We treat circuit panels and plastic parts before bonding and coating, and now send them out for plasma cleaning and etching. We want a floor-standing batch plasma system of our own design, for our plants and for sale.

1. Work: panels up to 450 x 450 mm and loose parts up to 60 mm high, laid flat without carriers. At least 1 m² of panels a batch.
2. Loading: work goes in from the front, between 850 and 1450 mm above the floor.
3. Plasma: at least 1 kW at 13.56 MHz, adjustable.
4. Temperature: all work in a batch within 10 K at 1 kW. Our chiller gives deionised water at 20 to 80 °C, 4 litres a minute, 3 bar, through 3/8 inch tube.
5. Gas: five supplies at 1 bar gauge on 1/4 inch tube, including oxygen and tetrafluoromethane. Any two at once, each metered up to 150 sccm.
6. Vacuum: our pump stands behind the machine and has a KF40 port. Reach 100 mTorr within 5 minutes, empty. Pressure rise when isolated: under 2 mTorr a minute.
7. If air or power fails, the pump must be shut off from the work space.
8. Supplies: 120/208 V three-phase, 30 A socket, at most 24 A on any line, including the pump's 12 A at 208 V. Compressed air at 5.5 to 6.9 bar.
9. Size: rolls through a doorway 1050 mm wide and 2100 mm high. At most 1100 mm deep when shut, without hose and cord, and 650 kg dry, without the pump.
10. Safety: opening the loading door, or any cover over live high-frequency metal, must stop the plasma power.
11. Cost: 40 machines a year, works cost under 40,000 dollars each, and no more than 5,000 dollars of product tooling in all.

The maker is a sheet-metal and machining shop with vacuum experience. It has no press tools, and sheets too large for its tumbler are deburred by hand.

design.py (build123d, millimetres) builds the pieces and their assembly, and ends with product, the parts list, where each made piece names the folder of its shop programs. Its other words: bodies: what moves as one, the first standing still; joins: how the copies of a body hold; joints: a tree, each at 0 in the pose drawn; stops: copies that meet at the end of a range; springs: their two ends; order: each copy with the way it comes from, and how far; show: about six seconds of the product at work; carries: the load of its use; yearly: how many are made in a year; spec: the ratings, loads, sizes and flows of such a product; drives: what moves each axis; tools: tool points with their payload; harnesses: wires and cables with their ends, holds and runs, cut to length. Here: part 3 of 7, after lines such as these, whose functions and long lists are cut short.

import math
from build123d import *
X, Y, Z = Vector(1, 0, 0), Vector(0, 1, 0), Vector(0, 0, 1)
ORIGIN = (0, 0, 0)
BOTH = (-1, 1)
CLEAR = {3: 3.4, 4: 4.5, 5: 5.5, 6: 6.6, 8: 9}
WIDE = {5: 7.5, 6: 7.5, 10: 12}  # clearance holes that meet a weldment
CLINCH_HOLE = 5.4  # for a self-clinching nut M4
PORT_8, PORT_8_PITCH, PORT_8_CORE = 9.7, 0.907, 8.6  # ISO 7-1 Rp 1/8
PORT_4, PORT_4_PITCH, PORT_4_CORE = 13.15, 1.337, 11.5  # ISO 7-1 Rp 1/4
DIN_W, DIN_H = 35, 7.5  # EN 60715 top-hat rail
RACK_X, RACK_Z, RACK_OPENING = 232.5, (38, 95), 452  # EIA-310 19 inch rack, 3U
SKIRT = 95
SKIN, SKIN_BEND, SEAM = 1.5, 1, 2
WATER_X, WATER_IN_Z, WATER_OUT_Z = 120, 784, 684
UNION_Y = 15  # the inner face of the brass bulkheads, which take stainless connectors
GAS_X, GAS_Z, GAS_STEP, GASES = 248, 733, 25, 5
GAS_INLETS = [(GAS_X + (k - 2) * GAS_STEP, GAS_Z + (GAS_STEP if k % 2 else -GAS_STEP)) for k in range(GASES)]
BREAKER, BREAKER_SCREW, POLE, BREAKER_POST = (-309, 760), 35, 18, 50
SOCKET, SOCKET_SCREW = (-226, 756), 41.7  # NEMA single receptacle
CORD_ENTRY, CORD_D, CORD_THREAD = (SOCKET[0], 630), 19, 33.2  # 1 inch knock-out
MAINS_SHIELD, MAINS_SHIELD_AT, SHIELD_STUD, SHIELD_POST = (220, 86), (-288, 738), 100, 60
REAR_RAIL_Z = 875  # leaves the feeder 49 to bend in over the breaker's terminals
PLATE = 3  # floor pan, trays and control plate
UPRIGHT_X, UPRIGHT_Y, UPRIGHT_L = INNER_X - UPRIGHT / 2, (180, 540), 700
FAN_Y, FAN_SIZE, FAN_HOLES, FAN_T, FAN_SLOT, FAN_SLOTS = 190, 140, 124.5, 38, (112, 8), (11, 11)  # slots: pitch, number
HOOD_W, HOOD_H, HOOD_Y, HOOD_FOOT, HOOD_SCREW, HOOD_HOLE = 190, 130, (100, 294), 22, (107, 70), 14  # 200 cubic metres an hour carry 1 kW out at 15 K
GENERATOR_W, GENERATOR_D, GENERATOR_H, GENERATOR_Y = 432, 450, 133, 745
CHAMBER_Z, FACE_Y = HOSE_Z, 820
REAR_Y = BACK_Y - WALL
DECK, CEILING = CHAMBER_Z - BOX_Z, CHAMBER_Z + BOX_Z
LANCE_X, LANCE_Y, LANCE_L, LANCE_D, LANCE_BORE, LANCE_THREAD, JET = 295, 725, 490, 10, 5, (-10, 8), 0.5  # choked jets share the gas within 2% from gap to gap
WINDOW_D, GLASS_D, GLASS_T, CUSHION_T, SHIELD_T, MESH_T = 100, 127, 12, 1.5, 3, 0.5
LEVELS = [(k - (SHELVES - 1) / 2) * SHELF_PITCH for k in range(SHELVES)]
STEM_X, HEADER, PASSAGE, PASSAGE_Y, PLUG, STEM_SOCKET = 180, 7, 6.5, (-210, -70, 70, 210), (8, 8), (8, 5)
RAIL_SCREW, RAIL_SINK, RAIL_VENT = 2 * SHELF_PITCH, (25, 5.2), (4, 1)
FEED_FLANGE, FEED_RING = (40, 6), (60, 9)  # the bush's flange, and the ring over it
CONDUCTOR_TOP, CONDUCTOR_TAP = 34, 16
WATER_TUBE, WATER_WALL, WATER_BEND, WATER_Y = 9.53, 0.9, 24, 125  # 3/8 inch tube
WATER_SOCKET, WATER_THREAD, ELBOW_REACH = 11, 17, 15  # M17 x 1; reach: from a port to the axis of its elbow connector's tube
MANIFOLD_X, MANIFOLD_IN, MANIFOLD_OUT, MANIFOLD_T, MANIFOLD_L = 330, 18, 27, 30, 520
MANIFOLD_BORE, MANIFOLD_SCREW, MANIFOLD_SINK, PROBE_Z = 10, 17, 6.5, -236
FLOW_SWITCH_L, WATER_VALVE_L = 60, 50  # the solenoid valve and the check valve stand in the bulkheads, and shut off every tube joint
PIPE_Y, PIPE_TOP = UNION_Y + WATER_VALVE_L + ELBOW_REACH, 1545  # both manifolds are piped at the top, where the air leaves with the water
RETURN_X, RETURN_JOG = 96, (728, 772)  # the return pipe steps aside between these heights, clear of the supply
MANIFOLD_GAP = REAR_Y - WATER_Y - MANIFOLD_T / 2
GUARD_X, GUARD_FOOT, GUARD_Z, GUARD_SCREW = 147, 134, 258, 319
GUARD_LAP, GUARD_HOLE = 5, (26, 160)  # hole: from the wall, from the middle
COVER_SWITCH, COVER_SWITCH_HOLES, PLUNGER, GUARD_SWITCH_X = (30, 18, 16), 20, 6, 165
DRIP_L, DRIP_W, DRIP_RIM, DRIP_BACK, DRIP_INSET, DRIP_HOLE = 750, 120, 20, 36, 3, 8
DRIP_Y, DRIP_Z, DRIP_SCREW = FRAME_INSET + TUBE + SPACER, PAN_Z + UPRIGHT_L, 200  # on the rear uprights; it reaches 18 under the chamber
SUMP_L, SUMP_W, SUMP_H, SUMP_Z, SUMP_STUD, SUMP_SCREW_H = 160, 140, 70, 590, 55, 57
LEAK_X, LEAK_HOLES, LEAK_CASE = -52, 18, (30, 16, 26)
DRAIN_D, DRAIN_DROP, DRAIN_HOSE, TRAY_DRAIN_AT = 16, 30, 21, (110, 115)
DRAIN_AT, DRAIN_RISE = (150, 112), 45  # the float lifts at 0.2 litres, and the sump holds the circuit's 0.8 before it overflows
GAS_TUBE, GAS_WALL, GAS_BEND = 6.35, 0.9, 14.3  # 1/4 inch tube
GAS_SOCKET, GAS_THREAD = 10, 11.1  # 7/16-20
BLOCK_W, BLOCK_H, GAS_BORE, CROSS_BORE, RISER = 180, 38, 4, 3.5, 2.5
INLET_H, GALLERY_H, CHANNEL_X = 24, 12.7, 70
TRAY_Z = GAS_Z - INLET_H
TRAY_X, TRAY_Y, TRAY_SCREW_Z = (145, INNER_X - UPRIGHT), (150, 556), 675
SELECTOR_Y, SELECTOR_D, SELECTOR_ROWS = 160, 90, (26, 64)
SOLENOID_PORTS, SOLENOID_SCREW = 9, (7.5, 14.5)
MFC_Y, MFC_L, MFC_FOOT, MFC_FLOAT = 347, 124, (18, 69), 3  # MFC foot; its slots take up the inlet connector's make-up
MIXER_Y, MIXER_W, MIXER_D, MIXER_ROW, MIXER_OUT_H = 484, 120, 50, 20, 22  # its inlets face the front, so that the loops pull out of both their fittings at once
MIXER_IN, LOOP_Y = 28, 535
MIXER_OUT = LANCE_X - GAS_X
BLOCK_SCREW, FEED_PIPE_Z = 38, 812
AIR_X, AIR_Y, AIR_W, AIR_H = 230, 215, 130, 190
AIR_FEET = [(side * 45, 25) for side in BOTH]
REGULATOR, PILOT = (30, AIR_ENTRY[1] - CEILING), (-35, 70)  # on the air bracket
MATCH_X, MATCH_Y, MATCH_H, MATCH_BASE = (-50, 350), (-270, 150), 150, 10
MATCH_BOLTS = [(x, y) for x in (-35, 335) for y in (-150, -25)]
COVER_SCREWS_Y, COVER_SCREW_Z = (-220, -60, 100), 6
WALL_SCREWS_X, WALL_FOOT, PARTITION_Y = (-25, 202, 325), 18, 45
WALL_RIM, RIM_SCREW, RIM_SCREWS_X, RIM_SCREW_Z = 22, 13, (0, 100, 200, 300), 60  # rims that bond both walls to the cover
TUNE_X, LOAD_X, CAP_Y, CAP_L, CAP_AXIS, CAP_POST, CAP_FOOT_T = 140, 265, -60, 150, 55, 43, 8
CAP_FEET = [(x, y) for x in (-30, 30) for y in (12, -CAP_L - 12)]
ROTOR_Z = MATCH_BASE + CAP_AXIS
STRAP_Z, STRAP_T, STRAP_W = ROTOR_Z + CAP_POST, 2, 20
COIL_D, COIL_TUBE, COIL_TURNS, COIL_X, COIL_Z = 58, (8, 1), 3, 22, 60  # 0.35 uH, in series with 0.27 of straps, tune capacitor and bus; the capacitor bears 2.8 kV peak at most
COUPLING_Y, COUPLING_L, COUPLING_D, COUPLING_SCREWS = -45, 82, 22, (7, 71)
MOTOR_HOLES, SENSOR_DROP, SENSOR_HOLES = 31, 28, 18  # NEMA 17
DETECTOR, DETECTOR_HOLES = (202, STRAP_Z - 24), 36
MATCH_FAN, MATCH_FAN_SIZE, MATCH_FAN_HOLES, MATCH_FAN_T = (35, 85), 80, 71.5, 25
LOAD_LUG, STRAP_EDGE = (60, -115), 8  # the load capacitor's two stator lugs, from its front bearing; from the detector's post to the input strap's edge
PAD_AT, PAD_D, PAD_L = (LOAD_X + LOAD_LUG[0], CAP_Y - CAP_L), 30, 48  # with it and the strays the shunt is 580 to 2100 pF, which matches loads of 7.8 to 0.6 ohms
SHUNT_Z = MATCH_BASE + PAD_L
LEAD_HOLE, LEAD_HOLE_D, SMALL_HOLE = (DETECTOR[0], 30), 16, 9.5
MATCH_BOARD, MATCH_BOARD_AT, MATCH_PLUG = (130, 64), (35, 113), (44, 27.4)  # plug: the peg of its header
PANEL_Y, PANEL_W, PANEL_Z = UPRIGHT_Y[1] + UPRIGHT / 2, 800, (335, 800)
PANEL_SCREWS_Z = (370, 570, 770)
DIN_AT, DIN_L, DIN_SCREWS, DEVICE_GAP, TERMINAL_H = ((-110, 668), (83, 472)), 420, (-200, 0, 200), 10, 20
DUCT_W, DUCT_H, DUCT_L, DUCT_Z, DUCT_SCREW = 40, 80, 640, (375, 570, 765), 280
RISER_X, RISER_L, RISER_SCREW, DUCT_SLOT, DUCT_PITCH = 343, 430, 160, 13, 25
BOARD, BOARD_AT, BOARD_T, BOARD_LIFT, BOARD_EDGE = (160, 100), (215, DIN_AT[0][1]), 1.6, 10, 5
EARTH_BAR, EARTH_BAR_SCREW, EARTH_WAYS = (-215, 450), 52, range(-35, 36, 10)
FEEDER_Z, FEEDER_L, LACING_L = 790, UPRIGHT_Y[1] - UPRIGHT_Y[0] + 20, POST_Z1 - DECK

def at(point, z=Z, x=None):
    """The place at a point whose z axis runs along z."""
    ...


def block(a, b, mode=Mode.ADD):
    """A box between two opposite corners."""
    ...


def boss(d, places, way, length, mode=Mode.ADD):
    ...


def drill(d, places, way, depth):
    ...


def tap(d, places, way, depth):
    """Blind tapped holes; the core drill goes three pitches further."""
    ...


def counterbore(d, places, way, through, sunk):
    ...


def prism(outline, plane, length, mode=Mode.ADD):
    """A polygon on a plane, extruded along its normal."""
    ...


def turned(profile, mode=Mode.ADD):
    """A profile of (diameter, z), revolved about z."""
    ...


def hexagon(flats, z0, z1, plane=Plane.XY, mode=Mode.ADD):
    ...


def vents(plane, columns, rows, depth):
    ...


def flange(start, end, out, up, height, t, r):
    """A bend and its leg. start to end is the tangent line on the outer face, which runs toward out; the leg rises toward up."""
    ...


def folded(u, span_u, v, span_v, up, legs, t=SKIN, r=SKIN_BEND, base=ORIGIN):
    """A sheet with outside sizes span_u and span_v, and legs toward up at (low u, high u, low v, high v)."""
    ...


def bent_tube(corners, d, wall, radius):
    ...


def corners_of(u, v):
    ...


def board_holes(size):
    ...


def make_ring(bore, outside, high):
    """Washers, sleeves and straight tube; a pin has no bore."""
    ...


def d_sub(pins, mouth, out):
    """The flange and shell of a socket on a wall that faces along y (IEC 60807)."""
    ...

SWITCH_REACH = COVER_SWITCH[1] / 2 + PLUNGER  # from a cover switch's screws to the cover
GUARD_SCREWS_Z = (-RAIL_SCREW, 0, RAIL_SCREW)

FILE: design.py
def make_coolant_manifold():
    """About its bore; the six side ports face -x."""
    half, back = MANIFOLD_L / 2, -MANIFOLD_T / 2
    ports = [(-MANIFOLD_IN, 0, z) for z in LEVELS]
    with BuildPart() as manifold:
        block((-MANIFOLD_IN, back, -half), (MANIFOLD_OUT, -back, half))
        drill(MANIFOLD_BORE, [(0, 0, -half)], Z, MANIFOLD_L)
        for side in BOTH:
            drill(PORT_4, [(0, 0, side * half)], Z * -side, 12)
            drill(PORT_4_CORE, [(0, 0, side * half)], Z * -side, 16)
        drill(PORT_4, ports, X, 11)
        drill(PORT_4_CORE, ports, X, MANIFOLD_IN)
        counterbore(6, [(MANIFOLD_SCREW, back, side * RAIL_SCREW) for side in BOTH], Y, MANIFOLD_T, MANIFOLD_SINK)
        tap(4, [(GUARD_SCREW - MANIFOLD_X, back, z) for z in GUARD_SCREWS_Z], Y, 10)
        drill(PORT_4, [(MANIFOLD_OUT, 0, PROBE_Z)], -X, 11)  # the thermocouple stands in the outflow of all six plates
        drill(PORT_4_CORE, [(MANIFOLD_OUT, 0, PROBE_Z)], -X, MANIFOLD_OUT)
    return manifold.part


def make_manifold_post():
    return make_ring(CLEAR[6], 16, MANIFOLD_GAP - SKIN)


GUARD_Y = WATER_Y - MANIFOLD_T / 2 - SKIN


def make_stem_guard():
    """Shields one column of live stems. About the outer corner of its leg; the face runs along +x."""
    bend, deep = 2 * SKIN, REAR_Y - GUARD_Y
    flat = GUARD_Z - bend
    with BuildPart() as guard:
        folded(X, (0, MANIFOLD_X - GUARD_X), Z, (-flat, flat), Y, (deep - bend, 0, 0, 0), SKIN, SKIN)
        flange((SKIN, deep - bend, -flat), (SKIN, deep - bend, flat), Y, -X, 22, SKIN, SKIN)
        for side in BOTH:
            flange((2 * bend, 0, side * flat), (MANIFOLD_X - MANIFOLD_IN - GUARD_X - 1, 0, side * flat), Z * side, Y, deep - 1, SKIN, SKIN)
        drill(CLEAR[4], [(GUARD_SCREW - GUARD_X, 0, z) for z in GUARD_SCREWS_Z], Y, SKIN)
        drill(CLEAR[4], [(GUARD_FOOT - GUARD_X, deep, z) for z in GUARD_SCREWS_Z], -Y, SKIN)
        drill(DRIP_HOLE, [(STEM_X - GUARD_X, WATER_Y - GUARD_Y, -GUARD_Z)], Z, 2 * GUARD_Z)  # drains into the drip tray, either way up
    return guard.part


def make_guard_side():
    """Closes the gap between a manifold and the chamber, on which the posts clamp it, y = 0; x = 0 lies behind the manifold's bore."""
    with BuildPart() as side:
        folded(X, (-MANIFOLD_IN, MANIFOLD_OUT + SKIN), Z, (-GUARD_Z, GUARD_Z), -Y, (0, MANIFOLD_GAP + GUARD_LAP, *[MANIFOLD_GAP - 0.5] * 2), SKIN, SKIN)
        drill(CLEAR[6], [(MANIFOLD_SCREW, 0, end * RAIL_SCREW) for end in BOTH], -Y, SKIN)
        drill(SMALL_HOLE, [(MANIFOLD_OUT, -GUARD_HOLE[0], GUARD_HOLE[1])], X, SKIN)  # the cut-out's lead
    return side.part


def make_cover_switch():
    wide, long, high = COVER_SWITCH
    with BuildPart() as switch:
        block((-wide / 2, -long / 2, 0), (wide / 2, long / 2, high))
        boss(8, [(0, 0, high / 2)], -Y, SWITCH_REACH)
        fillet(switch.edges().sort_by(Axis.Y)[0], 3)
        drill(CLEAR[4], [(side * COVER_SWITCH_HOLES / 2, 0, 0) for side in BOTH], Z, high)
    return switch.part


def make_drip_tray():
    """Lies under both manifolds, their guards and the chamber's back wall, and drains into the sump. Its back lies in y = 0."""
    with BuildPart() as tray:
        folded(X, (-DRIP_L / 2, DRIP_L / 2), Y, (0, DRIP_W), Z, (0, 0, DRIP_BACK, DRIP_RIM), SKIN, SKIN)
        drill(WIDE[6], [(side * DRIP_SCREW, 0, REAR_RAIL_Z - DRIP_Z) for side in BOTH], Y, SKIN)
        drill(DRAIN_D + 0.1, [(TRAY_DRAIN_AT[0], TRAY_DRAIN_AT[1] - DRIP_Y, 0)], Z, SKIN)
    return tray.part


LEAK_SPOTS = [(side * LEAK_HOLES / 2, 0) for side in BOTH]


def make_sump():
    """Hangs on the service panel, y = 0, under both water ports and their valves. Its screw holes lie above the overflow."""
    with BuildPart() as sump:
        folded(X, (-SUMP_L / 2, SUMP_L / 2), Y, (0, SUMP_W), Z, (0, 0, SUMP_H, SUMP_H), SKIN, SKIN)
        drill(12, [(side * SUMP_STUD, 0, SUMP_SCREW_H) for side in BOTH], Y, SKIN)  # over the studs' collars
        drill(CLEAR[4], [(LEAK_X + x, SUMP_W, SUMP_SCREW_H) for x, _ in LEAK_SPOTS], -Y, SKIN)
        drill(DRAIN_D + 0.1, [(DRAIN_AT[0] - WATER_X, DRAIN_AT[1] - SKIN, 0)], Z, SKIN)
    return sump.part


def channel_end(wide, high):
    """Welded into a folded channel of these outside sizes."""
    with BuildPart() as end:
        with BuildSketch() as outline:
            Rectangle(wide - 2 * SKIN, high - SKIN, align=(Align.CENTER, Align.MIN))
            fillet(outline.vertices().group_by(Axis.Y)[0], SKIN)
        extrude(amount=SKIN)
    return end.part


def make_drip_tray_end():
    return channel_end(DRIP_W, DRIP_RIM)


def make_sump_end():
    return channel_end(SUMP_W, SUMP_H)


def make_drain_stub():
    """Ends flush with the drip tray's floor."""
    return make_ring(DRAIN_D - 2 * SKIN, DRAIN_D, DRAIN_DROP)


def make_overflow_pipe():
    return make_ring(DRAIN_D - 2 * SKIN, DRAIN_D, DRAIN_DROP + DRAIN_RISE)


TRAY_HOSE_Z, DRAIN_HOSE_Z = (SUMP_Z + SUMP_H - 15, DRIP_Z - 5), (SKIRT + 15, SUMP_Z - 5)


def make_drain_hose(low, high):
    return make_ring(DRAIN_D - 0.5, DRAIN_HOSE, high - low)

def make_leak_switch():
    """Its case lies on the sump's wall, z = 0; the float hangs just over the floor."""
    (wide, high, deep), drop = LEAK_CASE, SUMP_SCREW_H - SKIN - 1
    with BuildPart() as switch:
        block((-wide / 2, -high / 2, 0), (wide / 2, high / 2, deep))
        boss(6, [(0, 0, deep / 2)], -Y, drop)
        boss(20, [(0, 1 - drop, deep / 2)], Y, 10)
        drill(4, [(x, y, 0) for x, y in LEAK_SPOTS], Z, 10)
    return switch.part


THERMOSTAT_H, THERMOSTAT_TABS, TAB_PITCH = 14, (15, 0, 10), 9


def make_thermostat():
    """Bimetal disc on an M4 stud, with two 4.8 tabs."""
    with BuildPart() as thermostat:
        turned([(0, -6), (4, -6), (4, 0), (16, 0), (16, THERMOSTAT_H), (0, THERMOSTAT_H)])
        hexagon(17, 0, 4)
        with Locations(*[Vector(THERMOSTAT_TABS) + Y * side * TAB_PITCH / 2 for side in BOTH]):
            Box(12, 4.8, 0.8, align=(Align.MAX, Align.CENTER, Align.CENTER))
    return thermostat.part


def make_flow_switch():
    with BuildPart() as switch:
        boss(PORT_4, [(0, 0, -10)], Z, 12)
        hexagon(27, 1, FLOW_SWITCH_L)
        block((-8, 10, 14), (8, 26, 48))
        drill(8, [(0, 0, -10)], Z, FLOW_SWITCH_L + 10)
        drill(PORT_4, [(0, 0, FLOW_SWITCH_L)], -Z, 12)
    return switch.part


WATER_VALVE_LEAD = (-16, 45, 26)


def make_water_valve():
    with BuildPart() as valve:
        boss(PORT_4, [(0, 0, -10)], Z, 12)
        block((-14, -14, 1), (14, 16, WATER_VALVE_L))
        boss(32, [(0, 16, 26)], Y, 42)
        drill(8, [(0, 0, -10)], Z, WATER_VALVE_L + 10)
        drill(PORT_4, [(0, 0, WATER_VALVE_L)], -Z, 12)
    return valve.part


def make_check_valve():
    """Lets water out through its male end, and none back."""
    with BuildPart() as valve:
        boss(PORT_4, [(0, 0, -10)], Z, 12)
        hexagon(19, 1, WATER_VALVE_L)
        drill(8, [(0, 0, -10)], Z, WATER_VALVE_L + 10)
        drill(PORT_4, [(0, 0, WATER_VALVE_L)], -Z, 12)
    return valve.part


def make_thermocouple():
    with BuildPart() as probe:
        turned([(0, -29), (3, -29), (3, -10), (PORT_4, -10), (PORT_4, 2), (8, 2), (8, 35), (0, 35)])
        hexagon(16, 1, 9)
    return probe.part


def make_pipe_plug(d, length):
    with BuildPart() as plug:
        boss(d, [ORIGIN], -Z, length)
        hexagon(d / 2, -length / 2, 0, mode=Mode.SUBTRACT)
    return plug.part


def water_pipe_corners(rise, x, unit):
    """From an elbow connector behind the service panel, up behind the chamber, to the connector on a manifold or on the unit that stands on it."""
    corners = [*[(across, PIPE_Y, z) for across, z in rise], (rise[-1][0], PIPE_Y, PIPE_TOP), (x, WATER_Y, PIPE_TOP), (x, WATER_Y, MANIFOLD_TOP + unit + WATER_SOCKET)]
    return [Vector(corner) - corners[0] for corner in corners]


MANIFOLD_TOP = CHAMBER_Z + MANIFOLD_L / 2
SUPPLY_PIPE = water_pipe_corners([(WATER_X, WATER_IN_Z + WATER_SOCKET)], MANIFOLD_X, 0)
RETURN_PIPE = water_pipe_corners([(WATER_X, WATER_OUT_Z + WATER_SOCKET), *zip((WATER_X, RETURN_X), RETURN_JOG)], -MANIFOLD_X, FLOW_SWITCH_L)


def make_supply_pipe():
    return bent_tube(SUPPLY_PIPE, WATER_TUBE, WATER_WALL, WATER_BEND)


def make_return_pipe():
    return bent_tube(RETURN_PIPE, WATER_TUBE, WATER_WALL, WATER_BEND)


# ---- Gas and air

def make_gas_union():
    """Bulkhead for 1/4 inch tube outside, with a pipe thread inside; z = 0 is the panel's outer face."""
    with BuildPart() as union:
        turned([(0, -SKIN), (GAS_THREAD, -SKIN), (GAS_THREAD, 13), (9, 15), (GAS_TUBE, 15), (GAS_TUBE, 7), (0, 7)])
        hexagon(16, -UNION_Y, -SKIN)
        gas_port([(0, 0, -UNION_Y)], Z, 30, 4.8)
    return union.part


def make_gas_connector():
    """R 1/8 to 1/4 inch tube, with its nut."""
    with BuildPart() as connector:
        boss(PORT_8, [(0, 0, -7)], Z, 22)
        hexagon(12.7, 1, 6)
        hexagon(14.3, 12, 25)
        drill(4.8, [(0, 0, -7)], Z, 32)
        drill(GAS_TUBE, [(0, 0, GAS_SOCKET)], Z, 15)
    return connector.part


INLET_RUN = SELECTOR_Y - UNION_Y - 2 * GAS_SOCKET
INLET_TUBE = [ORIGIN, (0, 0, 40), (0, GAS_STEP, INLET_RUN - 40), (0, GAS_STEP, INLET_RUN)]


def make_inlet_tube():
    return bent_tube(INLET_TUBE, GAS_TUBE, GAS_WALL, GAS_BEND)


MFC_SOCKET = MFC_L / 2 - 15
LINK_L = MFC_Y - MFC_SOCKET - SELECTOR_Y - SELECTOR_D - GAS_SOCKET
LOOP_LEG, LOOP_W = LOOP_Y - MIXER_Y - GAS_SOCKET, CHANNEL_X - MIXER_IN
OUTLET_LOOP = [ORIGIN, (0, 0, LOOP_LEG), (LOOP_W, 0, LOOP_LEG), (LOOP_W, 0, LOOP_LEG - LOOP_Y + MFC_Y + MFC_SOCKET)]


def make_link_tube():
    return make_ring(GAS_TUBE - 2 * GAS_WALL, GAS_TUBE, LINK_L)


def make_outlet_loop():
    """From the mixing block back to a flow controller; the long leg is trimmed to fit. With the loop out, the controller slides off its link."""
    return bent_tube(OUTLET_LOOP, GAS_TUBE, GAS_WALL, GAS_BEND)


MIXER_OUTLETS = [Vector(GAS_X + side * MIXER_OUT, MIXER_Y - MIXER_ROW - SOLENOID_PORTS, TRAY_Z + BLOCK_H) for side in BOTH]


def feed_pipe_corners(outlet, x):
    """From the mixing block to the connector under a lance."""
    start = outlet + Z * GAS_SOCKET
    return [Vector(point) - start for point in (start, (start.X, start.Y, FEED_PIPE_Z), (x, LANCE_Y, FEED_PIPE_Z), (x, LANCE_Y, DECK - GAS_SOCKET))]


def make_long_feed_pipe():
    return bent_tube(feed_pipe_corners(MIXER_OUTLETS[0], -LANCE_X), GAS_TUBE, GAS_WALL, GAS_BEND)


def make_short_feed_pipe():
    return bent_tube(feed_pipe_corners(MIXER_OUTLETS[1], LANCE_X), GAS_TUBE, GAS_WALL, GAS_BEND)


def gas_port(places, way, depth, bore=GAS_BORE):
    """Rp 1/8 ports, each with its passage."""
    drill(PORT_8, places, way, 7.5)
    drill(PORT_8_CORE, places, way, 9.5)
    drill(bore, places, way, depth)


INLETS_X = [x - GAS_X for x, _ in GAS_INLETS]
SELECTOR_SEATS = [(x + SOLENOID_PORTS / 2, y) for y in SELECTOR_ROWS for x in INLETS_X]


def make_selector_block():
    """Five inlet bores cross over two galleries; a solenoid at each crossing joins them. About its lower rear edge."""
    half, (row_a, row_b) = BLOCK_W / 2, SELECTOR_ROWS
    with BuildPart() as selector:
        block((-half, 0, 0), (half, SELECTOR_D, BLOCK_H))
        gas_port([(x, 0, INLET_H) for x in INLETS_X], Y, row_b + 3)
        gas_port([(half, row_a, GALLERY_H)], -X, half - INLETS_X[0] - SOLENOID_PORTS + 3)
        gas_port([(-half, row_b, GALLERY_H)], X, half + INLETS_X[-1] + SOLENOID_PORTS + 3)
        for x, row in ((CHANNEL_X, row_a), (-CHANNEL_X, row_b)):
            gas_port([(x, SELECTOR_D, GALLERY_H)], -Y, SELECTOR_D - row, CROSS_BORE)
        drill(RISER, [(x - SOLENOID_PORTS / 2, y, BLOCK_H) for x, y in SELECTOR_SEATS], -Z, BLOCK_H - INLET_H)
        drill(RISER, [(x + SOLENOID_PORTS / 2, y, BLOCK_H) for x, y in SELECTOR_SEATS], -Z, BLOCK_H - GALLERY_H)
        tap(3, [(x + side * SOLENOID_SCREW[0], y - side * SOLENOID_SCREW[1], BLOCK_H) for x, y in SELECTOR_SEATS for side in BOTH], -Z, 7)
        tap(5, [(side * BLOCK_SCREW, SELECTOR_D / 2, 0) for side in BOTH], Z, 10.5)
    return selector.part


SHUTOFF_Y, MIXER_SCREW_Y = MIXER_ROW + SOLENOID_PORTS / 2, MIXER_D - 10


def make_mixing_block():
    """Joins both channels, and leads them through the shut-off solenoid to two outlets. About the lower edge of its inlet face."""
    half, out_row = MIXER_W / 2, MIXER_ROW + SOLENOID_PORTS
    inlets = [(side * MIXER_IN, 0, GALLERY_H) for side in BOTH]
    outlets = [(side * MIXER_OUT, out_row, BLOCK_H) for side in BOTH]
    with BuildPart() as mixer:
        block((-half, 0, 0), (half, MIXER_D, BLOCK_H))
        gas_port([(half, MIXER_ROW, GALLERY_H)], -X, half + MIXER_IN + 3)
        gas_port([(-half, out_row, MIXER_OUT_H)], X, half + MIXER_OUT + 3)
        gas_port(inlets, Y, MIXER_ROW, CROSS_BORE)
        gas_port(outlets, -Z, BLOCK_H - MIXER_OUT_H, CROSS_BORE)
        drill(RISER, [(0, MIXER_ROW, BLOCK_H)], -Z, BLOCK_H - GALLERY_H)
        drill(RISER, [(0, out_row, BLOCK_H)], -Z, BLOCK_H - MIXER_OUT_H)
        tap(3, [(side * SOLENOID_SCREW[1], SHUTOFF_Y + side * SOLENOID_SCREW[0], BLOCK_H) for side in BOTH], -Z, 7)
        tap(5, [(side * BLOCK_SCREW, MIXER_SCREW_Y, 0) for side in BOTH], Z, 10.5)
    return mixer.part


SOLENOID_BASE, SOLENOID_LEADS, SOLENOID_TAGS = 10, (0, 0, 47), 15


def make_gas_solenoid():
    with BuildPart() as valve:
        block((-11, -18, 0), (11, 18, SOLENOID_BASE))
        turned([(0, SOLENOID_BASE), (21, SOLENOID_BASE), (21, 40), (19, 42), (8, 42), (8, 46), (0, 46)])
        boss(2, [Vector(SOLENOID_LEADS) + Y * side * SOLENOID_TAGS / 2 for side in BOTH], -Z, 5)
        drill(RISER, [(side * SOLENOID_PORTS / 2, 0, 0) for side in BOTH], Z, 6)
        drill(13, [(0, 0, 5)], Z, 3)
        drill(CLEAR[3], [(side * SOLENOID_SCREW[0], -side * SOLENOID_SCREW[1], 0) for side in BOTH], Z, SOLENOID_BASE)
    return valve.part


MFC_HOLES = [(side * MFC_FOOT[0] / 2, side * MFC_FOOT[1] / 2) for side in BOTH]
MFC_PLUG = (0, 45, FEEDER_Z - TRAY_Z)


def make_flow_controller():
    """Thermal mass flow controller; gas runs along +y."""
    with BuildPart() as controller:
        block((-12.7, -38, 0), (12.7, 38, 25.4))
        with BuildSketch(Plane.XY.offset(25.4)):
            RectangleRounded(38, 78, 3)
        extrude(amount=82)
        d_sub(9, MFC_PLUG, Y)
        for side in BOTH:
            end = Plane(at((0, 0, GALLERY_H), Y * side))
            boss(GAS_THREAD, [end.origin], end.z_dir, 52)
            hexagon(14.3, MFC_L / 2 - 13, MFC_L / 2, end)
            drill(GAS_TUBE, [end.origin + end.z_dir * MFC_SOCKET], end.z_dir, 15)
        drill(GAS_BORE, [(0, -MFC_L / 2, GALLERY_H)], Y, MFC_L)
        drill(4, [(x, y, 0) for x, y in MFC_HOLES], Z, 8)
    return controller.part


BLOCK_SCREWS = [(GAS_X + side * BLOCK_SCREW, y) for y in (SELECTOR_Y + SELECTOR_D / 2, MIXER_Y - MIXER_SCREW_Y) for side in BOTH]
MFC_SCREWS = [(GAS_X + side * CHANNEL_X + x, MFC_Y + y) for side in BOTH for x, y in MFC_HOLES]
TRAY_AT = Vector(TRAY_X[1], TRAY_Y[0], TRAY_Z)


def make_gas_tray():
    """About the rear end of its bend."""
    with BuildPart() as tray:
        folded(X, (TRAY_X[0] - TRAY_X[1], 0), Y, (0, TRAY_Y[1] - TRAY_Y[0]), -Z, (20, 60, 0, 0), PLATE, PLATE)
        drill(WIDE[6], [(0, y - TRAY_Y[0], TRAY_SCREW_Z - TRAY_Z) for y in UPRIGHT_Y], -X, PLATE)
        drill(CLEAR[5], [Vector(x, y, TRAY_Z) - TRAY_AT for x, y in BLOCK_SCREWS], -Z, PLATE)
        with BuildSketch():
            with Locations(*[Vector(x, y, TRAY_Z) - TRAY_AT for x, y in MFC_SCREWS]):
                SlotCenterToCenter(2 * MFC_FLOAT, CLEAR[4], rotation=90)
        extrude(amount=-PLATE, mode=Mode.SUBTRACT)
    return tray.part


AIR_UNIT_SCREW = 14


def make_air_bracket():
    with BuildPart() as bracket:
        folded(X, (-AIR_W / 2, AIR_W / 2), Z, (0, AIR_H), Y, (0, 0, 40, 0), PLATE, 4)
        drill(CLEAR[6], [(x, y, 0) for x, y in AIR_FEET], Z, PLATE)
        drill(CLEAR[4], [(x + side * AIR_UNIT_SCREW, 0, z) for x, z in (REGULATOR, PILOT) for side in BOTH], Y, PLATE)
    return bracket.part


def make_air_regulator():
    """Filter-regulator with gauge and push-in ports; its back lies in z = 0."""
    with BuildPart() as regulator:
        block((-20, -20, 0), (20, 20, 42))
        boss(30, [(0, 20, 21)], Y, 42)
        boss(34, [(0, -20, 21)], -Y, 70)
        boss(10, [(0, -90, 21)], -Y, 12)
        boss(36, [(0, 0, 42)], Z, 18)
        boss(13, [(-36, 0, 21)], X, 72)
        drill(4, [(side * AIR_UNIT_SCREW, 0, 0) for side in BOTH], Z, 9)
    return regulator.part


def make_pilot_valve():
    with BuildPart() as valve:
        block((-19, -14, 0), (19, 14, 22))
        block((-11, 14, 0.5), (11, 44, 22))
        boss(12, [(side * 9, 0, 22) for side in BOTH], Z, 16)
        drill(4, [(side * AIR_UNIT_SCREW, 0, 0) for side in BOTH], Z, 9)
    return valve.part


def make_push_fitting():
    with BuildPart() as fitting:
        turned([(2.5, -4), (5, -4), (5, 0), (10, 0), (10, 18), (2.5, 18)])
        hexagon(11, 0, 8)
        drill(2.5, [ORIGIN], Z, 8)
    return fitting.part


# ---- RF generator and matcher

GENERATOR_JACK = (-150, -GENERATOR_D - 18, 90)
GENERATOR_MAINS, GENERATOR_PORT, GENERATOR_LOCK = (-185, -GENERATOR_D - 16, 30), (170, -GENERATOR_D - 6, 30), (110, -GENERATOR_D - 6, 30)


def make_generator():
    """19 inch, 3U; about the foot of its front panel."""
    half = GENERATOR_W / 2
    with BuildPart() as generator:
        block((-half, -GENERATOR_D, 0), (half, 0, GENERATOR_H))
        block((-241.3, 0, 0), (241.3, 3, GENERATOR_H))
        drill(7, [(side * RACK_X, 0, z) for side in BOTH for z in RACK_Z], Y, 3)
        for side in BOTH:
            block((side * 200, 3, 20), (side * 210, 35, 113))
            block((side * 200, 3, 30), (side * 210, 26, 103), Mode.SUBTRACT)
        block((40, 3, 70), (170, 5, 110))
        boss(12, [(x, 3, 40) for x in (55, 88, 121, 154)], Y, 4)
        vents(Plane.XZ.offset(-3).shift_origin((-90, 3, GENERATOR_H / 2)), 2, 7, 2)
        boss(15.88, [GENERATOR_JACK], Y, 18)  # N jack
        boss(100, [(0, -GENERATOR_D, GENERATOR_H / 2)], -Y, 4)
        d_sub(25, GENERATOR_PORT, -Y)
        for (x, y, z), wide, high in ((GENERATOR_MAINS, 36, 24), (GENERATOR_LOCK, 10, 8)):
            block((x - wide / 2, y, z - high / 2), (x + wide / 2, -GENERATOR_D, z + high / 2))
        drill(6, [Vector(GENERATOR_MAINS) + X * x for x in (-10, 0, 10)], Y, 10)
    return generator.part


COAX_PLUG_L = 32


def make_coax_plug():
    """N plug; z = 0 is the jack's mouth."""
    with BuildPart() as plug:
        turned([(15.88, -9), (20.5, -9), (20.5, 9), (17, 9), (17, 20), (12, 20), (12, COAX_PLUG_L), (0, COAX_PLUG_L), (0, 0), (15.88, 0)])
    return plug.part


def make_fan(size, holes, deep):
    with BuildPart() as fan:
        with BuildSketch():
            RectangleRounded(size, size, 5)
            Circle(size / 2 - 2, mode=Mode.SUBTRACT)
            Circle(size / 5)
            with GridLocations(holes, holes, 2, 2):
                Circle(CLEAR[4] / 2, mode=Mode.SUBTRACT)
        extrude(amount=deep)
        with BuildSketch():
            Rectangle(size - 2, 4)
            Rectangle(4, size - 2)
        extrude(amount=3)
        with Locations(*[Rot(Z=360 * k / 7) * Pos(size * 0.31, 0, deep / 2 + 1) * Rot(X=40) for k in range(7)]):
            Box(size * 0.27, size / 5, 1.2)
    return fan.part


def make_exhaust_hood():
    """Leads the generator's hot air to the fan in the floor. About the fan's axis, with its top in z = 0."""
    half, bend, (rear_end, mouth) = HOOD_W / 2, 2 * SKIN, (y - FAN_Y for y in HOOD_Y)
    with BuildPart() as hood:
        folded(X, (-half, half), Y, (rear_end, mouth), -Z, (HOOD_H - bend, HOOD_H - bend, HOOD_H - 0.5, 0), SKIN, SKIN)
        for side in BOTH:
            x = side * (half - SKIN)
            flange((x, rear_end + bend, bend - HOOD_H), (x, mouth, bend - HOOD_H), -Z, X * side, HOOD_FOOT, SKIN, SKIN)
        drill(CLEAR[4], [(x, y, -HOOD_H) for x, y in corners_of(*HOOD_SCREW)], Z, SKIN)
        drill(SMALL_HOLE, [(half, 0, HOOD_HOLE - HOOD_H)], -X, SKIN)  # the fan's lead
    return hood.part


MATCH_WALLS_Y = (MATCH_Y[0], PARTITION_Y)
MATCH_STANDOFFS = [(MATCH_BOARD_AT[0] + x, MATCH_BOARD_AT[1] + y) for x, y in board_holes(MATCH_BOARD)]
CAP_SCREWS = [(axis + x, CAP_Y + y) for axis in (TUNE_X, LOAD_X) for x, y in CAP_FEET]
WALL_SCREWS = [(x, y + WALL_FOOT) for y in MATCH_WALLS_Y for x in WALL_SCREWS_X]


def make_matcher_base():
    """Bolted flat on the chamber, which gives the RF a wide return."""
    with BuildPart() as base:
        block((MATCH_X[0], MATCH_Y[0], 0), (MATCH_X[1], MATCH_Y[1], MATCH_BASE))
        drill(FEED_RING[0] + 4, [ORIGIN], Z, MATCH_BASE)
        drill(CLEAR[6], [(x, y, 0) for x, y in MATCH_BOLTS], Z, MATCH_BASE)
        drill(4, [(x, y, 0) for x, y in (*CAP_SCREWS, *WALL_SCREWS, PAD_AT)], Z, MATCH_BASE)
        drill(3, [(x, y, 0) for x, y in MATCH_STANDOFFS], Z, MATCH_BASE)
        for x, way in zip(MATCH_X, (X, -X)):
            tap(4, [(x, y, COVER_SCREW_Z) for y in COVER_SCREWS_Y], way, 10)
    return base.part


def rim_screws(y, top):
    """Places on the outside of a wall's three rims; the upper one lies at top."""
    return [*[at((x, y - RIM_SCREW, top), Z) for x in RIM_SCREWS_X], *[at((x, y - RIM_SCREW, top - RIM_SCREW_Z), X * side) for x, side in zip(MATCH_X, BOTH)]]


def matcher_wall():
    """Stands on the base with its outer face in y = 0, its foot toward +y and its rims toward -y."""
    top, bend = MATCH_H - MATCH_BASE - SKIN, PLATE + 4
    folded(X, MATCH_X, Z, (bend, top), -Y, (WALL_RIM + PLATE, WALL_RIM + PLATE, 0, WALL_RIM + PLATE), PLATE, 4, (0, PLATE, 0))
    flange((MATCH_X[0] + 2 * bend, 0, bend), (MATCH_X[1] - 2 * bend, 0, bend), -Z, Y, 26, PLATE, 4)
    drill(CLEAR[4], [(x, WALL_FOOT, 0) for x in WALL_SCREWS_X], Z, PLATE)
    for screw in rim_screws(0, top):
        drill(CLINCH_HOLE, [screw.position], -screw.z_axis.direction, PLATE)


def make_matcher_partition():
    with BuildPart() as wall:
        matcher_wall()
        with BuildSketch(Plane.XZ):
            with Locations((TUNE_X, CAP_AXIS), (LOAD_X, CAP_AXIS)):
                Circle(22.3 / 2)  # NEMA 17
                with GridLocations(MOTOR_HOLES, MOTOR_HOLES, 2, 2):
                    Circle(CLEAR[3] / 2)
                with Locations(*[(side * SENSOR_HOLES / 2, -SENSOR_DROP) for side in BOTH]):
                    Circle(1.5)
            with Locations(LEAD_HOLE):
                Circle(LEAD_HOLE_D / 2)  # leads of the detector, fan and sensors
        extrude(amount=-PLATE, mode=Mode.SUBTRACT)
        vents(Plane.XZ.shift_origin((MATCH_FAN[0], 0, 85)), 1, 5, PLATE)
    return wall.part


def make_matcher_back():
    with BuildPart() as wall:
        matcher_wall()
        with BuildSketch(Plane.XZ.shift_origin((0, 0, -MATCH_BASE))):
            with Locations(DETECTOR):
                Circle(16.5 / 2)
                with GridLocations(DETECTOR_HOLES, 0, 2, 1):
                    Circle(CLEAR[4] / 2)
            with Locations(MATCH_FAN):
                with GridLocations(MATCH_FAN_HOLES, MATCH_FAN_HOLES, 2, 2):
                    Circle(CLEAR[4] / 2)
                with GridLocations(0, 10, 1, 7):
                    SlotOverall(58, 6)
        extrude(amount=-PLATE, mode=Mode.SUBTRACT)
    return wall.part


def make_matcher_cover():
    """Its top lies in z = 0."""
    skirt, front = MATCH_H - 0.5, MATCH_Y[1] + SKIN + 0.5
    with BuildPart() as cover:
        folded(X, (MATCH_X[0] - SKIN, MATCH_X[1] + SKIN), Y, (MATCH_Y[0] - WALL_RIM, front), -Z, (skirt, skirt, 0, skirt), SKIN, SKIN)
        drill(CLEAR[4], [(MATCH_X[0] - SKIN, y, COVER_SCREW_Z - MATCH_H) for y in COVER_SCREWS_Y], X, MATCH_X[1] - MATCH_X[0] + 2 * SKIN)
        for screw in [screw for y in MATCH_WALLS_Y for screw in rim_screws(y, -SKIN)]:
            drill(CLEAR[4] + 0.5, [screw.position], screw.z_axis.direction, SKIN)
        vents(Plane(at((sum(MATCH_X) / 2, front, -55), Y)), 3, 5, SKIN)
        with Locations((MATCH_BOARD_AT[0] + MATCH_PLUG[0], front, MATCH_BASE + BOARD_LIFT + 7 - MATCH_H)):
            Box(9, 2 * SKIN, 16, mode=Mode.SUBTRACT)  # control plug
    return cover.part


TUNE_VANES, LOAD_VANES, CAP_SHAFT = (27, 4.8), (41, 3.2), 30  # vanes: number, pitch
VANE_T, VANE_R, FIRST_VANE = 0.8, 37, 11


def capacitor_frame(vanes, pitch):
    """Ends, feet and stator of an air-vane capacitor, about the front end's bearing."""
    for y, foot in ((0, 19), (-CAP_L, -CAP_L - 19)):
        block((-40, y - 5, -CAP_AXIS), (40, y + 5, 35))
        block((-40, y, -CAP_AXIS), (40, foot, CAP_FOOT_T - CAP_AXIS))
    boss(6, [(side * 33, 0, -31) for side in BOTH], -Y, CAP_L)
    with Locations(*[(0, -FIRST_VANE - k * pitch, -22) for k in range(vanes)]):
        Box(78, VANE_T, 30)
    drill(6.45, [(0, 5, 0)], -Y, CAP_L + 10)
    drill(CLEAR[4], [(x, y, -CAP_AXIS) for x, y in CAP_FEET], Z, CAP_FOOT_T)


TUNE_POSTS = [(0, y, CAP_POST) for y in (0, -CAP_L)]
LOAD_LUGS = [(side * LOAD_LUG[0], LOAD_LUG[1], SHUNT_Z - ROTOR_Z) for side in BOTH]


def make_capacitor_stator():
    """Ceramic ends. The front post is the rotor's, the rear one the stator's."""
    with BuildPart() as stator:
        capacitor_frame(*TUNE_VANES)
        boss(9, TUNE_POSTS, -Z, 8)
        drill(4, TUNE_POSTS, -Z, 10)
    return stator.part


def make_load_capacitor_stator():
    """Aluminium ends, whose wipers earth the rotor straight through both feet. The stator stands on ceramic bushes, and the RF crosses it from lug to lug."""
    with BuildPart() as stator:
        capacitor_frame(*LOAD_VANES)
        boss(12, [(side * 33, y, -31) for side in BOTH for y in (-5, 11 - CAP_L)], -Y, 6)
        for side, (x, y, z) in zip(BOTH, LOAD_LUGS):
            block((side * 38, y - STRAP_W / 2, z - 30), (side * 42, y + STRAP_W / 2, z))
            block((side * 38, y - STRAP_W / 2, z - 12), (x + side * STRAP_W / 2, y + STRAP_W / 2, z))
        drill(4, LOAD_LUGS, -Z, 10)
    return stator.part


def make_capacitor_rotor(vanes, pitch):
    with BuildPart() as rotor:
        with BuildSketch(*[Plane.XZ.offset(FIRST_VANE - VANE_T / 2 + (k + 0.5) * pitch) for k in range(vanes - 1)]):
            Circle(VANE_R)
            Rectangle(2 * VANE_R, 2 * VANE_R, align=(Align.MAX, Align.CENTER), mode=Mode.SUBTRACT)
        extrude(amount=VANE_T)
        boss(10, [(0, -5.1, 0)], -Y, CAP_L - 10.2)
        boss(6.35, [(0, CAP_SHAFT, 0)], -Y, CAP_SHAFT + CAP_L + 5)
        block((-4, CAP_SHAFT - 15, 2.7), (4, CAP_SHAFT, 4), Mode.SUBTRACT)
    return rotor.part


def make_padding_capacitor():
    """Ceramic barrel with a stud below and a tapped cap above."""
    with BuildPart() as capacitor:
        turned([(0, -8), (4, -8), (4, 0), (14, 0), (14, 6), (PAD_D, 10), (PAD_D, PAD_L - 10), (14, PAD_L - 6), (14, PAD_L), (0, PAD_L)])
        drill(4, [(0, 0, PAD_L)], -Z, 10)
    return capacitor.part


def make_stepper_case():
    """NEMA 17; its face lies in z = 0."""
    with BuildPart() as case:
        block((-21, -21, -40), (21, 21, 0))
        chamfer(case.edges().filter_by(Axis.Z), 3)
        boss(22, [ORIGIN], Z, 2)
        block((-8, 21, -39), (8, 27, -30))
        drill(5.05, [(0, 0, 2)], -Z, 38)
        drill(3, [(x, y, 0) for x, y in corners_of(MOTOR_HOLES / 2, MOTOR_HOLES / 2)], -Z, 6)
    return case.part


def make_stepper_shaft():
    with BuildPart() as shaft:
        boss(5, [(0, 0, -36)], Z, 64)
        block((-3, 2, 10), (3, 3, 28), Mode.SUBTRACT)
    return shaft.part


FLAG_AT, FLAG_D, COUPLING_BORES = 76, 44, ((6.4, 17), (5.05, 19))


def make_coupling():
    """Insulates the motor from the rotor. The edges of its half disc mark both end limits."""
    (rotor, rotor_deep), (motor, motor_deep) = COUPLING_BORES
    with BuildPart() as coupling:
        boss(COUPLING_D, [ORIGIN], Z, COUPLING_L)
        with BuildSketch(Plane.XY.offset(FLAG_AT)) as flag:
            Circle(FLAG_D / 2)
            Rectangle(FLAG_D, FLAG_D, align=(Align.CENTER, Align.MIN), mode=Mode.SUBTRACT)
            Circle(COUPLING_D / 2)
            fillet(flag.vertices().sort_by_distance(ORIGIN)[:2], 6.5)
        extrude(amount=2)
        drill(rotor, [ORIGIN], Z, rotor_deep)
        drill(motor, [(0, 0, COUPLING_L)], -Z, motor_deep)
        drill(4, [(0, 0, z) for z in COUPLING_SCREWS], Y, COUPLING_D / 2)
    return coupling.part


def make_limit_sensor():
    """Slotted optical switch; it stands on z = 0 and its fork points along +y."""
    with BuildPart() as sensor:
        block((-13, -4, 0), (13, 4, 3))
        block((-4, -4, 0), (4, 4, 19))
        for z in (7, 15.5):
            block((-3, 4, z), (3, 13, z + 3.5))
        drill(CLEAR[3], [(side * SENSOR_HOLES / 2, 0, 0) for side in BOTH], Z, 3)
    return sensor.part


DETECTOR_POST, DETECTOR_SOCKET = 15, (0, -26, -24)


def make_rf_detector():
    """Phase and magnitude detector with its N jack; z = 0 lies on the wall."""
    with BuildPart() as detector:
        block((-25, -20, -30), (25, 14, 0))
        block(Vector(DETECTOR_SOCKET) - (5, 0, 3), Vector(DETECTOR_SOCKET) + (5, 6, 3))
        boss(15.88, [ORIGIN], Z, 20)
        turned([(0, 20), (8.1, 20), (8.1, 11), (3.1, 11), (3.1, 16), (0, 16)], Mode.SUBTRACT)
        boss(9, [(0, 14, -DETECTOR_POST)], Y, 10)
        drill(4, [(0, 24, -DETECTOR_POST)], -Y, 10)
        drill(4, [(side * DETECTOR_HOLES / 2, 0, 0) for side in BOTH], -Z, 9)
    return detector.part


COIL_LEGS = (COIL_Z - CONDUCTOR_TOP + 2, STRAP_Z + 6 - COIL_Z)


def make_match_coil():
    """Three turns of tube between two upright legs; about the start of the first turn."""
    (d, wall), turns = COIL_TUBE, at((COIL_D / 2, 0, 0), -Y, -X) * Edge.make_helix(-CAP_Y / COIL_TURNS, -CAP_Y, COIL_D / 2, lefthand=True)
    with BuildPart() as coil:
        with BuildSketch() as section:
            Circle(d / 2)
            Circle(d / 2 - wall, mode=Mode.SUBTRACT)
        sweep(path=turns, is_frenet=True)
        extrude(section.sketch, -COIL_LEGS[0])
        extrude(Pos(Y=CAP_Y) * section.sketch, COIL_LEGS[1])
    return coil.part


def coil_tab(reach, screw):
    """Silver-brazed round one of the coil's legs, at the origin, and bolted flat at its other end."""
    with BuildPart() as tab:
        with BuildSketch():
            with Locations((reach / 2, 0)):
                SlotCenterToCenter(abs(reach), STRAP_W)
            Circle(COIL_TUBE[0] / 2 + 0.1, mode=Mode.SUBTRACT)
            with Locations((reach, 0)):
                Circle(CLEAR[screw] / 2, mode=Mode.SUBTRACT)
        extrude(amount=STRAP_T)
    return tab.part


def make_coil_strap():
    return coil_tab(TUNE_X - COIL_X, 4)


def make_coil_lug():
    return coil_tab(-COIL_X, 6)


INPUT_POST, OUTPUT_POST = Vector(DETECTOR[0], MATCH_Y[0] + PLATE + DETECTOR_POST, STRAP_Z), Vector(TUNE_X, CAP_Y - CAP_L, STRAP_Z)
OUTPUT_LUG, INPUT_LUG = (Vector(LOAD_X, CAP_Y, ROTOR_Z) + lug for lug in LOAD_LUGS)
PAD_TOP = Vector(*PAD_AT, SHUNT_Z)


def strap_step(edge, out, lug):
    """Two bends that take a strap from the middle of an edge in z = 0 down to one of the load capacitor's lugs."""
    ends = [edge + Z.cross(out) * side * STRAP_W / 2 for side in BOTH]
    flange(*(end + Z * STRAP_T for end in ends), out, -Z, -lug.Z - STRAP_T, STRAP_T, STRAP_T)
    flange(*(end + out * STRAP_T + Z * (lug.Z + 2 * STRAP_T) for end in ends), -Z, out, (lug - edge).dot(out) + STRAP_W / 2 - STRAP_T, STRAP_T, STRAP_T)


def make_input_strap():
    """From the detector's post, at the origin, over the padding capacitor to the load capacitor."""
    lug, pad, far = INPUT_LUG - INPUT_POST, PAD_TOP - INPUT_POST, STRAP_W - STRAP_EDGE
    edge = Vector(lug.X, far + 2 * STRAP_T)
    with BuildPart() as strap:
        block((-STRAP_EDGE, -STRAP_EDGE, 0), (lug.X + STRAP_W / 2, far, STRAP_T))
        block((lug.X - STRAP_W / 2, far, 0), (lug.X + STRAP_W / 2, edge.Y, STRAP_T))
        fillet(strap.edges().filter_by(Axis.Z).filter_by(lambda corner: min(corner.center().X, corner.center().Y) < 0), STRAP_EDGE)
        strap_step(edge, Y, lug)
        drill(CLEAR[4], [ORIGIN, pad, lug], Z, STRAP_T)
    return strap.part


def make_output_strap():
    """From the load capacitor's other lug up to the tune capacitor's post, at the origin."""
    lug = OUTPUT_LUG - OUTPUT_POST
    knee, edge = Vector(lug.X - 2 * STRAP_W, lug.Y), Vector(lug.X - STRAP_W, lug.Y)
    with BuildPart() as strap:
        with BuildSketch():
            SlotCenterPoint(knee / 2, knee, STRAP_W)
            with Locations((knee + edge) / 2):
                Rectangle(STRAP_W, STRAP_W)
        extrude(amount=STRAP_T)
        strap_step(edge, X, lug)
        drill(CLEAR[4], [ORIGIN, lug], Z, STRAP_T)
    return strap.part


def bare_board(size):
    with BuildSketch() as outline:
        Rectangle(*size)
        with Locations(*board_holes(size)):
            Circle(3.2 / 2, mode=Mode.SUBTRACT)
    extrude(outline.sketch, BOARD_T)


def make_match_board():
    with BuildPart() as board:
        bare_board(MATCH_BOARD)
        drill(3, [MATCH_PLUG], Z, BOARD_T)
    return board.part


def make_interface_board():
    with BuildPart() as board:
        bare_board(BOARD)
    return board.part


def make_board_standoff():
    with BuildPart() as standoff:
        hexagon(5.5, 0, BOARD_LIFT)
        boss(3, [ORIGIN], -Z, 6)
        drill(3, [(0, 0, BOARD_LIFT)], -Z, 7)
    return standoff.part


# ---- Mains entry. Each part stands on the panel's outer face, z = 0, unless it says otherwise.

def rail_foot(width, height):
    """The clip under a device that stands on a top-hat rail, whose top is z = 0."""
    for side in BOTH:
        block((-width / 2, side * DIN_W / 2, -4), (width / 2, side * height / 2, 0))
        prism([(side * DIN_W / 2, -1), (side * (DIN_W / 2 - 0.6), -1), (side * DIN_W / 2, -3)], Plane.YZ.offset(-width / 2), width)

def make_din_rail(length, screws):
    """EN 60715, 35 x 7.5; its back lies in z = 0."""
    half = [(13.5, 0), (13.5, DIN_H - 1), (DIN_W / 2, DIN_H - 1), (DIN_W / 2, DIN_H), (12.5, DIN_H), (12.5, 1)]
    with BuildPart() as rail:
        prism([*half, *[(-y, z) for y, z in reversed(half)]], Plane.YZ.offset(-length / 2), length)
        drill(CLEAR[5], [(x, 0, 0) for x in screws], Z, 1)
    return rail.part


BREAKER_RAIL_Y = SKIN + BREAKER_POST + 1 - DIN_H
TOGGLE_PIVOT, TOGGLE_DOWN = (0, -6, 60), 40


def make_breaker():
    """Three poles of 18 with a nose of 45 (DIN 43880); z = 0 is its rail's top. Its terminals' screws face into the cabinet"""
    half, poles = 1.5 * POLE, (-POLE, 0, POLE)
    with BuildPart() as breaker:
        block((-half, -41, 0), (half, 41, 43))
        block((-half, -22.5, 43), (half, 22.5, 64))
        rail_foot(3 * POLE, 82)
        for x in poles:
            block((x - 5, -22.5, 52), (x + 5, 2, 64), Mode.SUBTRACT)
        boss(3, [Vector(TOGGLE_PIVOT) - X * half], X, 3 * POLE)
        for side in BOTH:
            block((side * POLE / 2 - 0.3, -22.5, 63.5), (side * POLE / 2 + 0.3, 22.5, 64), Mode.SUBTRACT)
            drill(7, [(x, side * 32, -4) for x in poles], Z, 14)
            drill(8, [(x, side * 41, TERMINAL_H) for x in poles], Y * -side, 10)
    return breaker.part


def make_breaker_toggle():
    """Three levers and their tie bar, about the pivot."""
    with BuildPart() as toggle:
        for x in (-POLE, 0, POLE):
            boss(13, [(x - 4.9, 0, 0)], X, 9.8)
            block((x - 4.9, -2.5, 0), (x + 4.9, 2.5, 16))
        block((-1.5 * POLE, -3.5, 14), (1.5 * POLE, 3.5, 21))
        drill(3.1, [(-1.5 * POLE, 0, 0)], X, 3 * POLE)
    return toggle.part


def make_panel_post(length):
    with BuildPart() as post:
        hexagon(8, 0, length)
        drill(5, [ORIGIN, (0, 0, length - 12)], Z, 12)
    return post.part


def make_mains_shield():
    """Keeps hands and splashes off the breaker's terminals, which stay live when it is off, and off the pump socket."""
    with BuildPart() as shield:
        with BuildSketch():
            RectangleRounded(*MAINS_SHIELD, 6)
            with GridLocations(2 * SHIELD_STUD, 0, 2, 1):
                Circle(CLEAR[5] / 2, mode=Mode.SUBTRACT)
        extrude(amount=SHIELD_T)
    return shield.part


def make_pump_socket():
    """NEMA 6-20R; its strap lies against the panel's inner face, z = 0."""
    with BuildPart() as socket:
        block((-10, -50, -3), (10, 50, 0))
        block((-18, -28, -26), (18, 28, 0))
        turned([(0, 0), (35, 0), (35, 3.5), (33, 4.5), (0, 4.5)])
        for side in BOTH:
            block((side * 4, 2, -10), (side * 11.5, 4.2, 4.5), Mode.SUBTRACT)
        block((-8.8, -1, -10), (-6.6, 7.5, 4.5), Mode.SUBTRACT)
        drill(5.5, [(0, -8.5, 4.5)], -Z, 16)
        block((-2.75, -11.5, -11.5), (2.75, -8.5, 4.5), Mode.SUBTRACT)
        drill(4, [(0, side * SOCKET_SCREW, 0) for side in BOTH], -Z, 3)
    return socket.part


CLAMP_SCREW, CLAMP_OUT, CORD_BITE = 19, 13, 1.5


def make_cord_clamp():
    """Two-screw connector with its saddle below the cord."""
    with BuildPart() as clamp:
        boss(CORD_D + 8, [ORIGIN], Z, CLAMP_OUT + 6)
        block((-24, -6, CLAMP_OUT - 5), (24, -2, CLAMP_OUT + 5))
        block((-24, -2, 0), (24, 20, 20), Mode.SUBTRACT)
        drill(CORD_D, [ORIGIN], Z, 20)
        turned([(25, -12), (CORD_THREAD, -12), (CORD_THREAD, 0), (39, 0), (39, 3), (36, 5), (25, 5)])
        drill(4, [(side * CLAMP_SCREW, -2, CLAMP_OUT) for side in BOTH], -Y, 4)
    return clamp.part


def make_cord_strap():
    """Screwed home, it bites into the cord's jacket."""
    with BuildPart() as strap:
        boss(CORD_D + 6, [(0, -CORD_BITE, CLAMP_OUT - 6)], Z, 12)
        block((-24, -2, CLAMP_OUT - 5), (24, 2, CLAMP_OUT + 5))
        block((-24, -20, 0), (24, -2, 20), Mode.SUBTRACT)
        drill(CORD_D, [(0, -CORD_BITE, 0)], Z, 20)
        drill(CLEAR[4], [(side * CLAMP_SCREW, 2, CLAMP_OUT) for side in BOTH], -Y, 4)
    return strap.part


PLUG_D, PLUG_L = 58, 105


def make_mains_plug():
    """NEMA L21-30P; the cord enters at z = 0."""
    with BuildPart() as plug:
        turned([(0, 0), (36, 0), (40, 22), (PLUG_D, 34), (PLUG_D, PLUG_L - 3), (PLUG_D - 6, PLUG_L), (5, PLUG_L), (5, PLUG_L + 23), (0, PLUG_L + 23)])
        with Locations((0, 0, PLUG_L + 10)):
            with PolarLocations(15, 4):
                Box(1.8, 11, 20)
    return plug.part


# ---- Controls

DIN_SCREW_PLACES = [(x + screw, z) for x, z in DIN_AT for screw in DIN_SCREWS]
DUCT_SCREW_PLACES = [*[(side * DUCT_SCREW, z) for z in DUCT_Z for side in BOTH], *[(x, DUCT_Z[1] + z) for x, z in corners_of(RISER_X, RISER_SCREW)]]
BOARD_STANDOFFS = [(BOARD_AT[0] + x, BOARD_AT[1] + z) for x, z in board_holes(BOARD)]


def make_control_plate():
    """Its back lies in y = 0, its lower edge in z = 0."""
    with BuildPart() as plate:
        with BuildSketch(Plane.XZ.shift_origin((0, 0, -PANEL_Z[0]))):
            with Locations((0, sum(PANEL_Z) / 2)):
                RectangleRounded(PANEL_W, PANEL_Z[1] - PANEL_Z[0], 5)
            for d, places in ((WIDE[6], [(side * UPRIGHT_X, z) for side in BOTH for z in PANEL_SCREWS_Z]), (5, DIN_SCREW_PLACES), (5, DUCT_SCREW_PLACES),
                              (5, [(EARTH_BAR[0] + side * EARTH_BAR_SCREW, EARTH_BAR[1]) for side in BOTH]), (3, BOARD_STANDOFFS)):
                with Locations(*places):
                    Circle(d / 2, mode=Mode.SUBTRACT)
        extrude(amount=-PLATE)
    return plate.part


def make_duct(length, screw, branches=()):
    """Slotted wiring duct along x, standing on z = 0. Its fingers are broken out where another duct branches off."""
    half = DUCT_W / 2
    with BuildPart() as duct:
        block((-length / 2, -half, 0), (length / 2, half, DUCT_H))
        block((-length / 2, 2 - half, 2), (length / 2, half - 2, DUCT_H), Mode.SUBTRACT)
        for side in BOTH:
            block((-length / 2, side * half, DUCT_H - 6), (length / 2, side * (half - 0.6), DUCT_H - 3), Mode.SUBTRACT)
        with Locations((0, 0, DUCT_H / 2 + 10)):
            with GridLocations(DUCT_PITCH, 0, int(length / DUCT_PITCH) - 1, 1):
                Box(DUCT_SLOT, DUCT_W, DUCT_H, mode=Mode.SUBTRACT)
        for x in branches:
            block((x - half, 0, 2), (x + half, half, DUCT_H), Mode.SUBTRACT)
        drill(CLEAR[5], [(side * screw, 0, 0) for side in BOTH], Z, 2)
    return duct.part
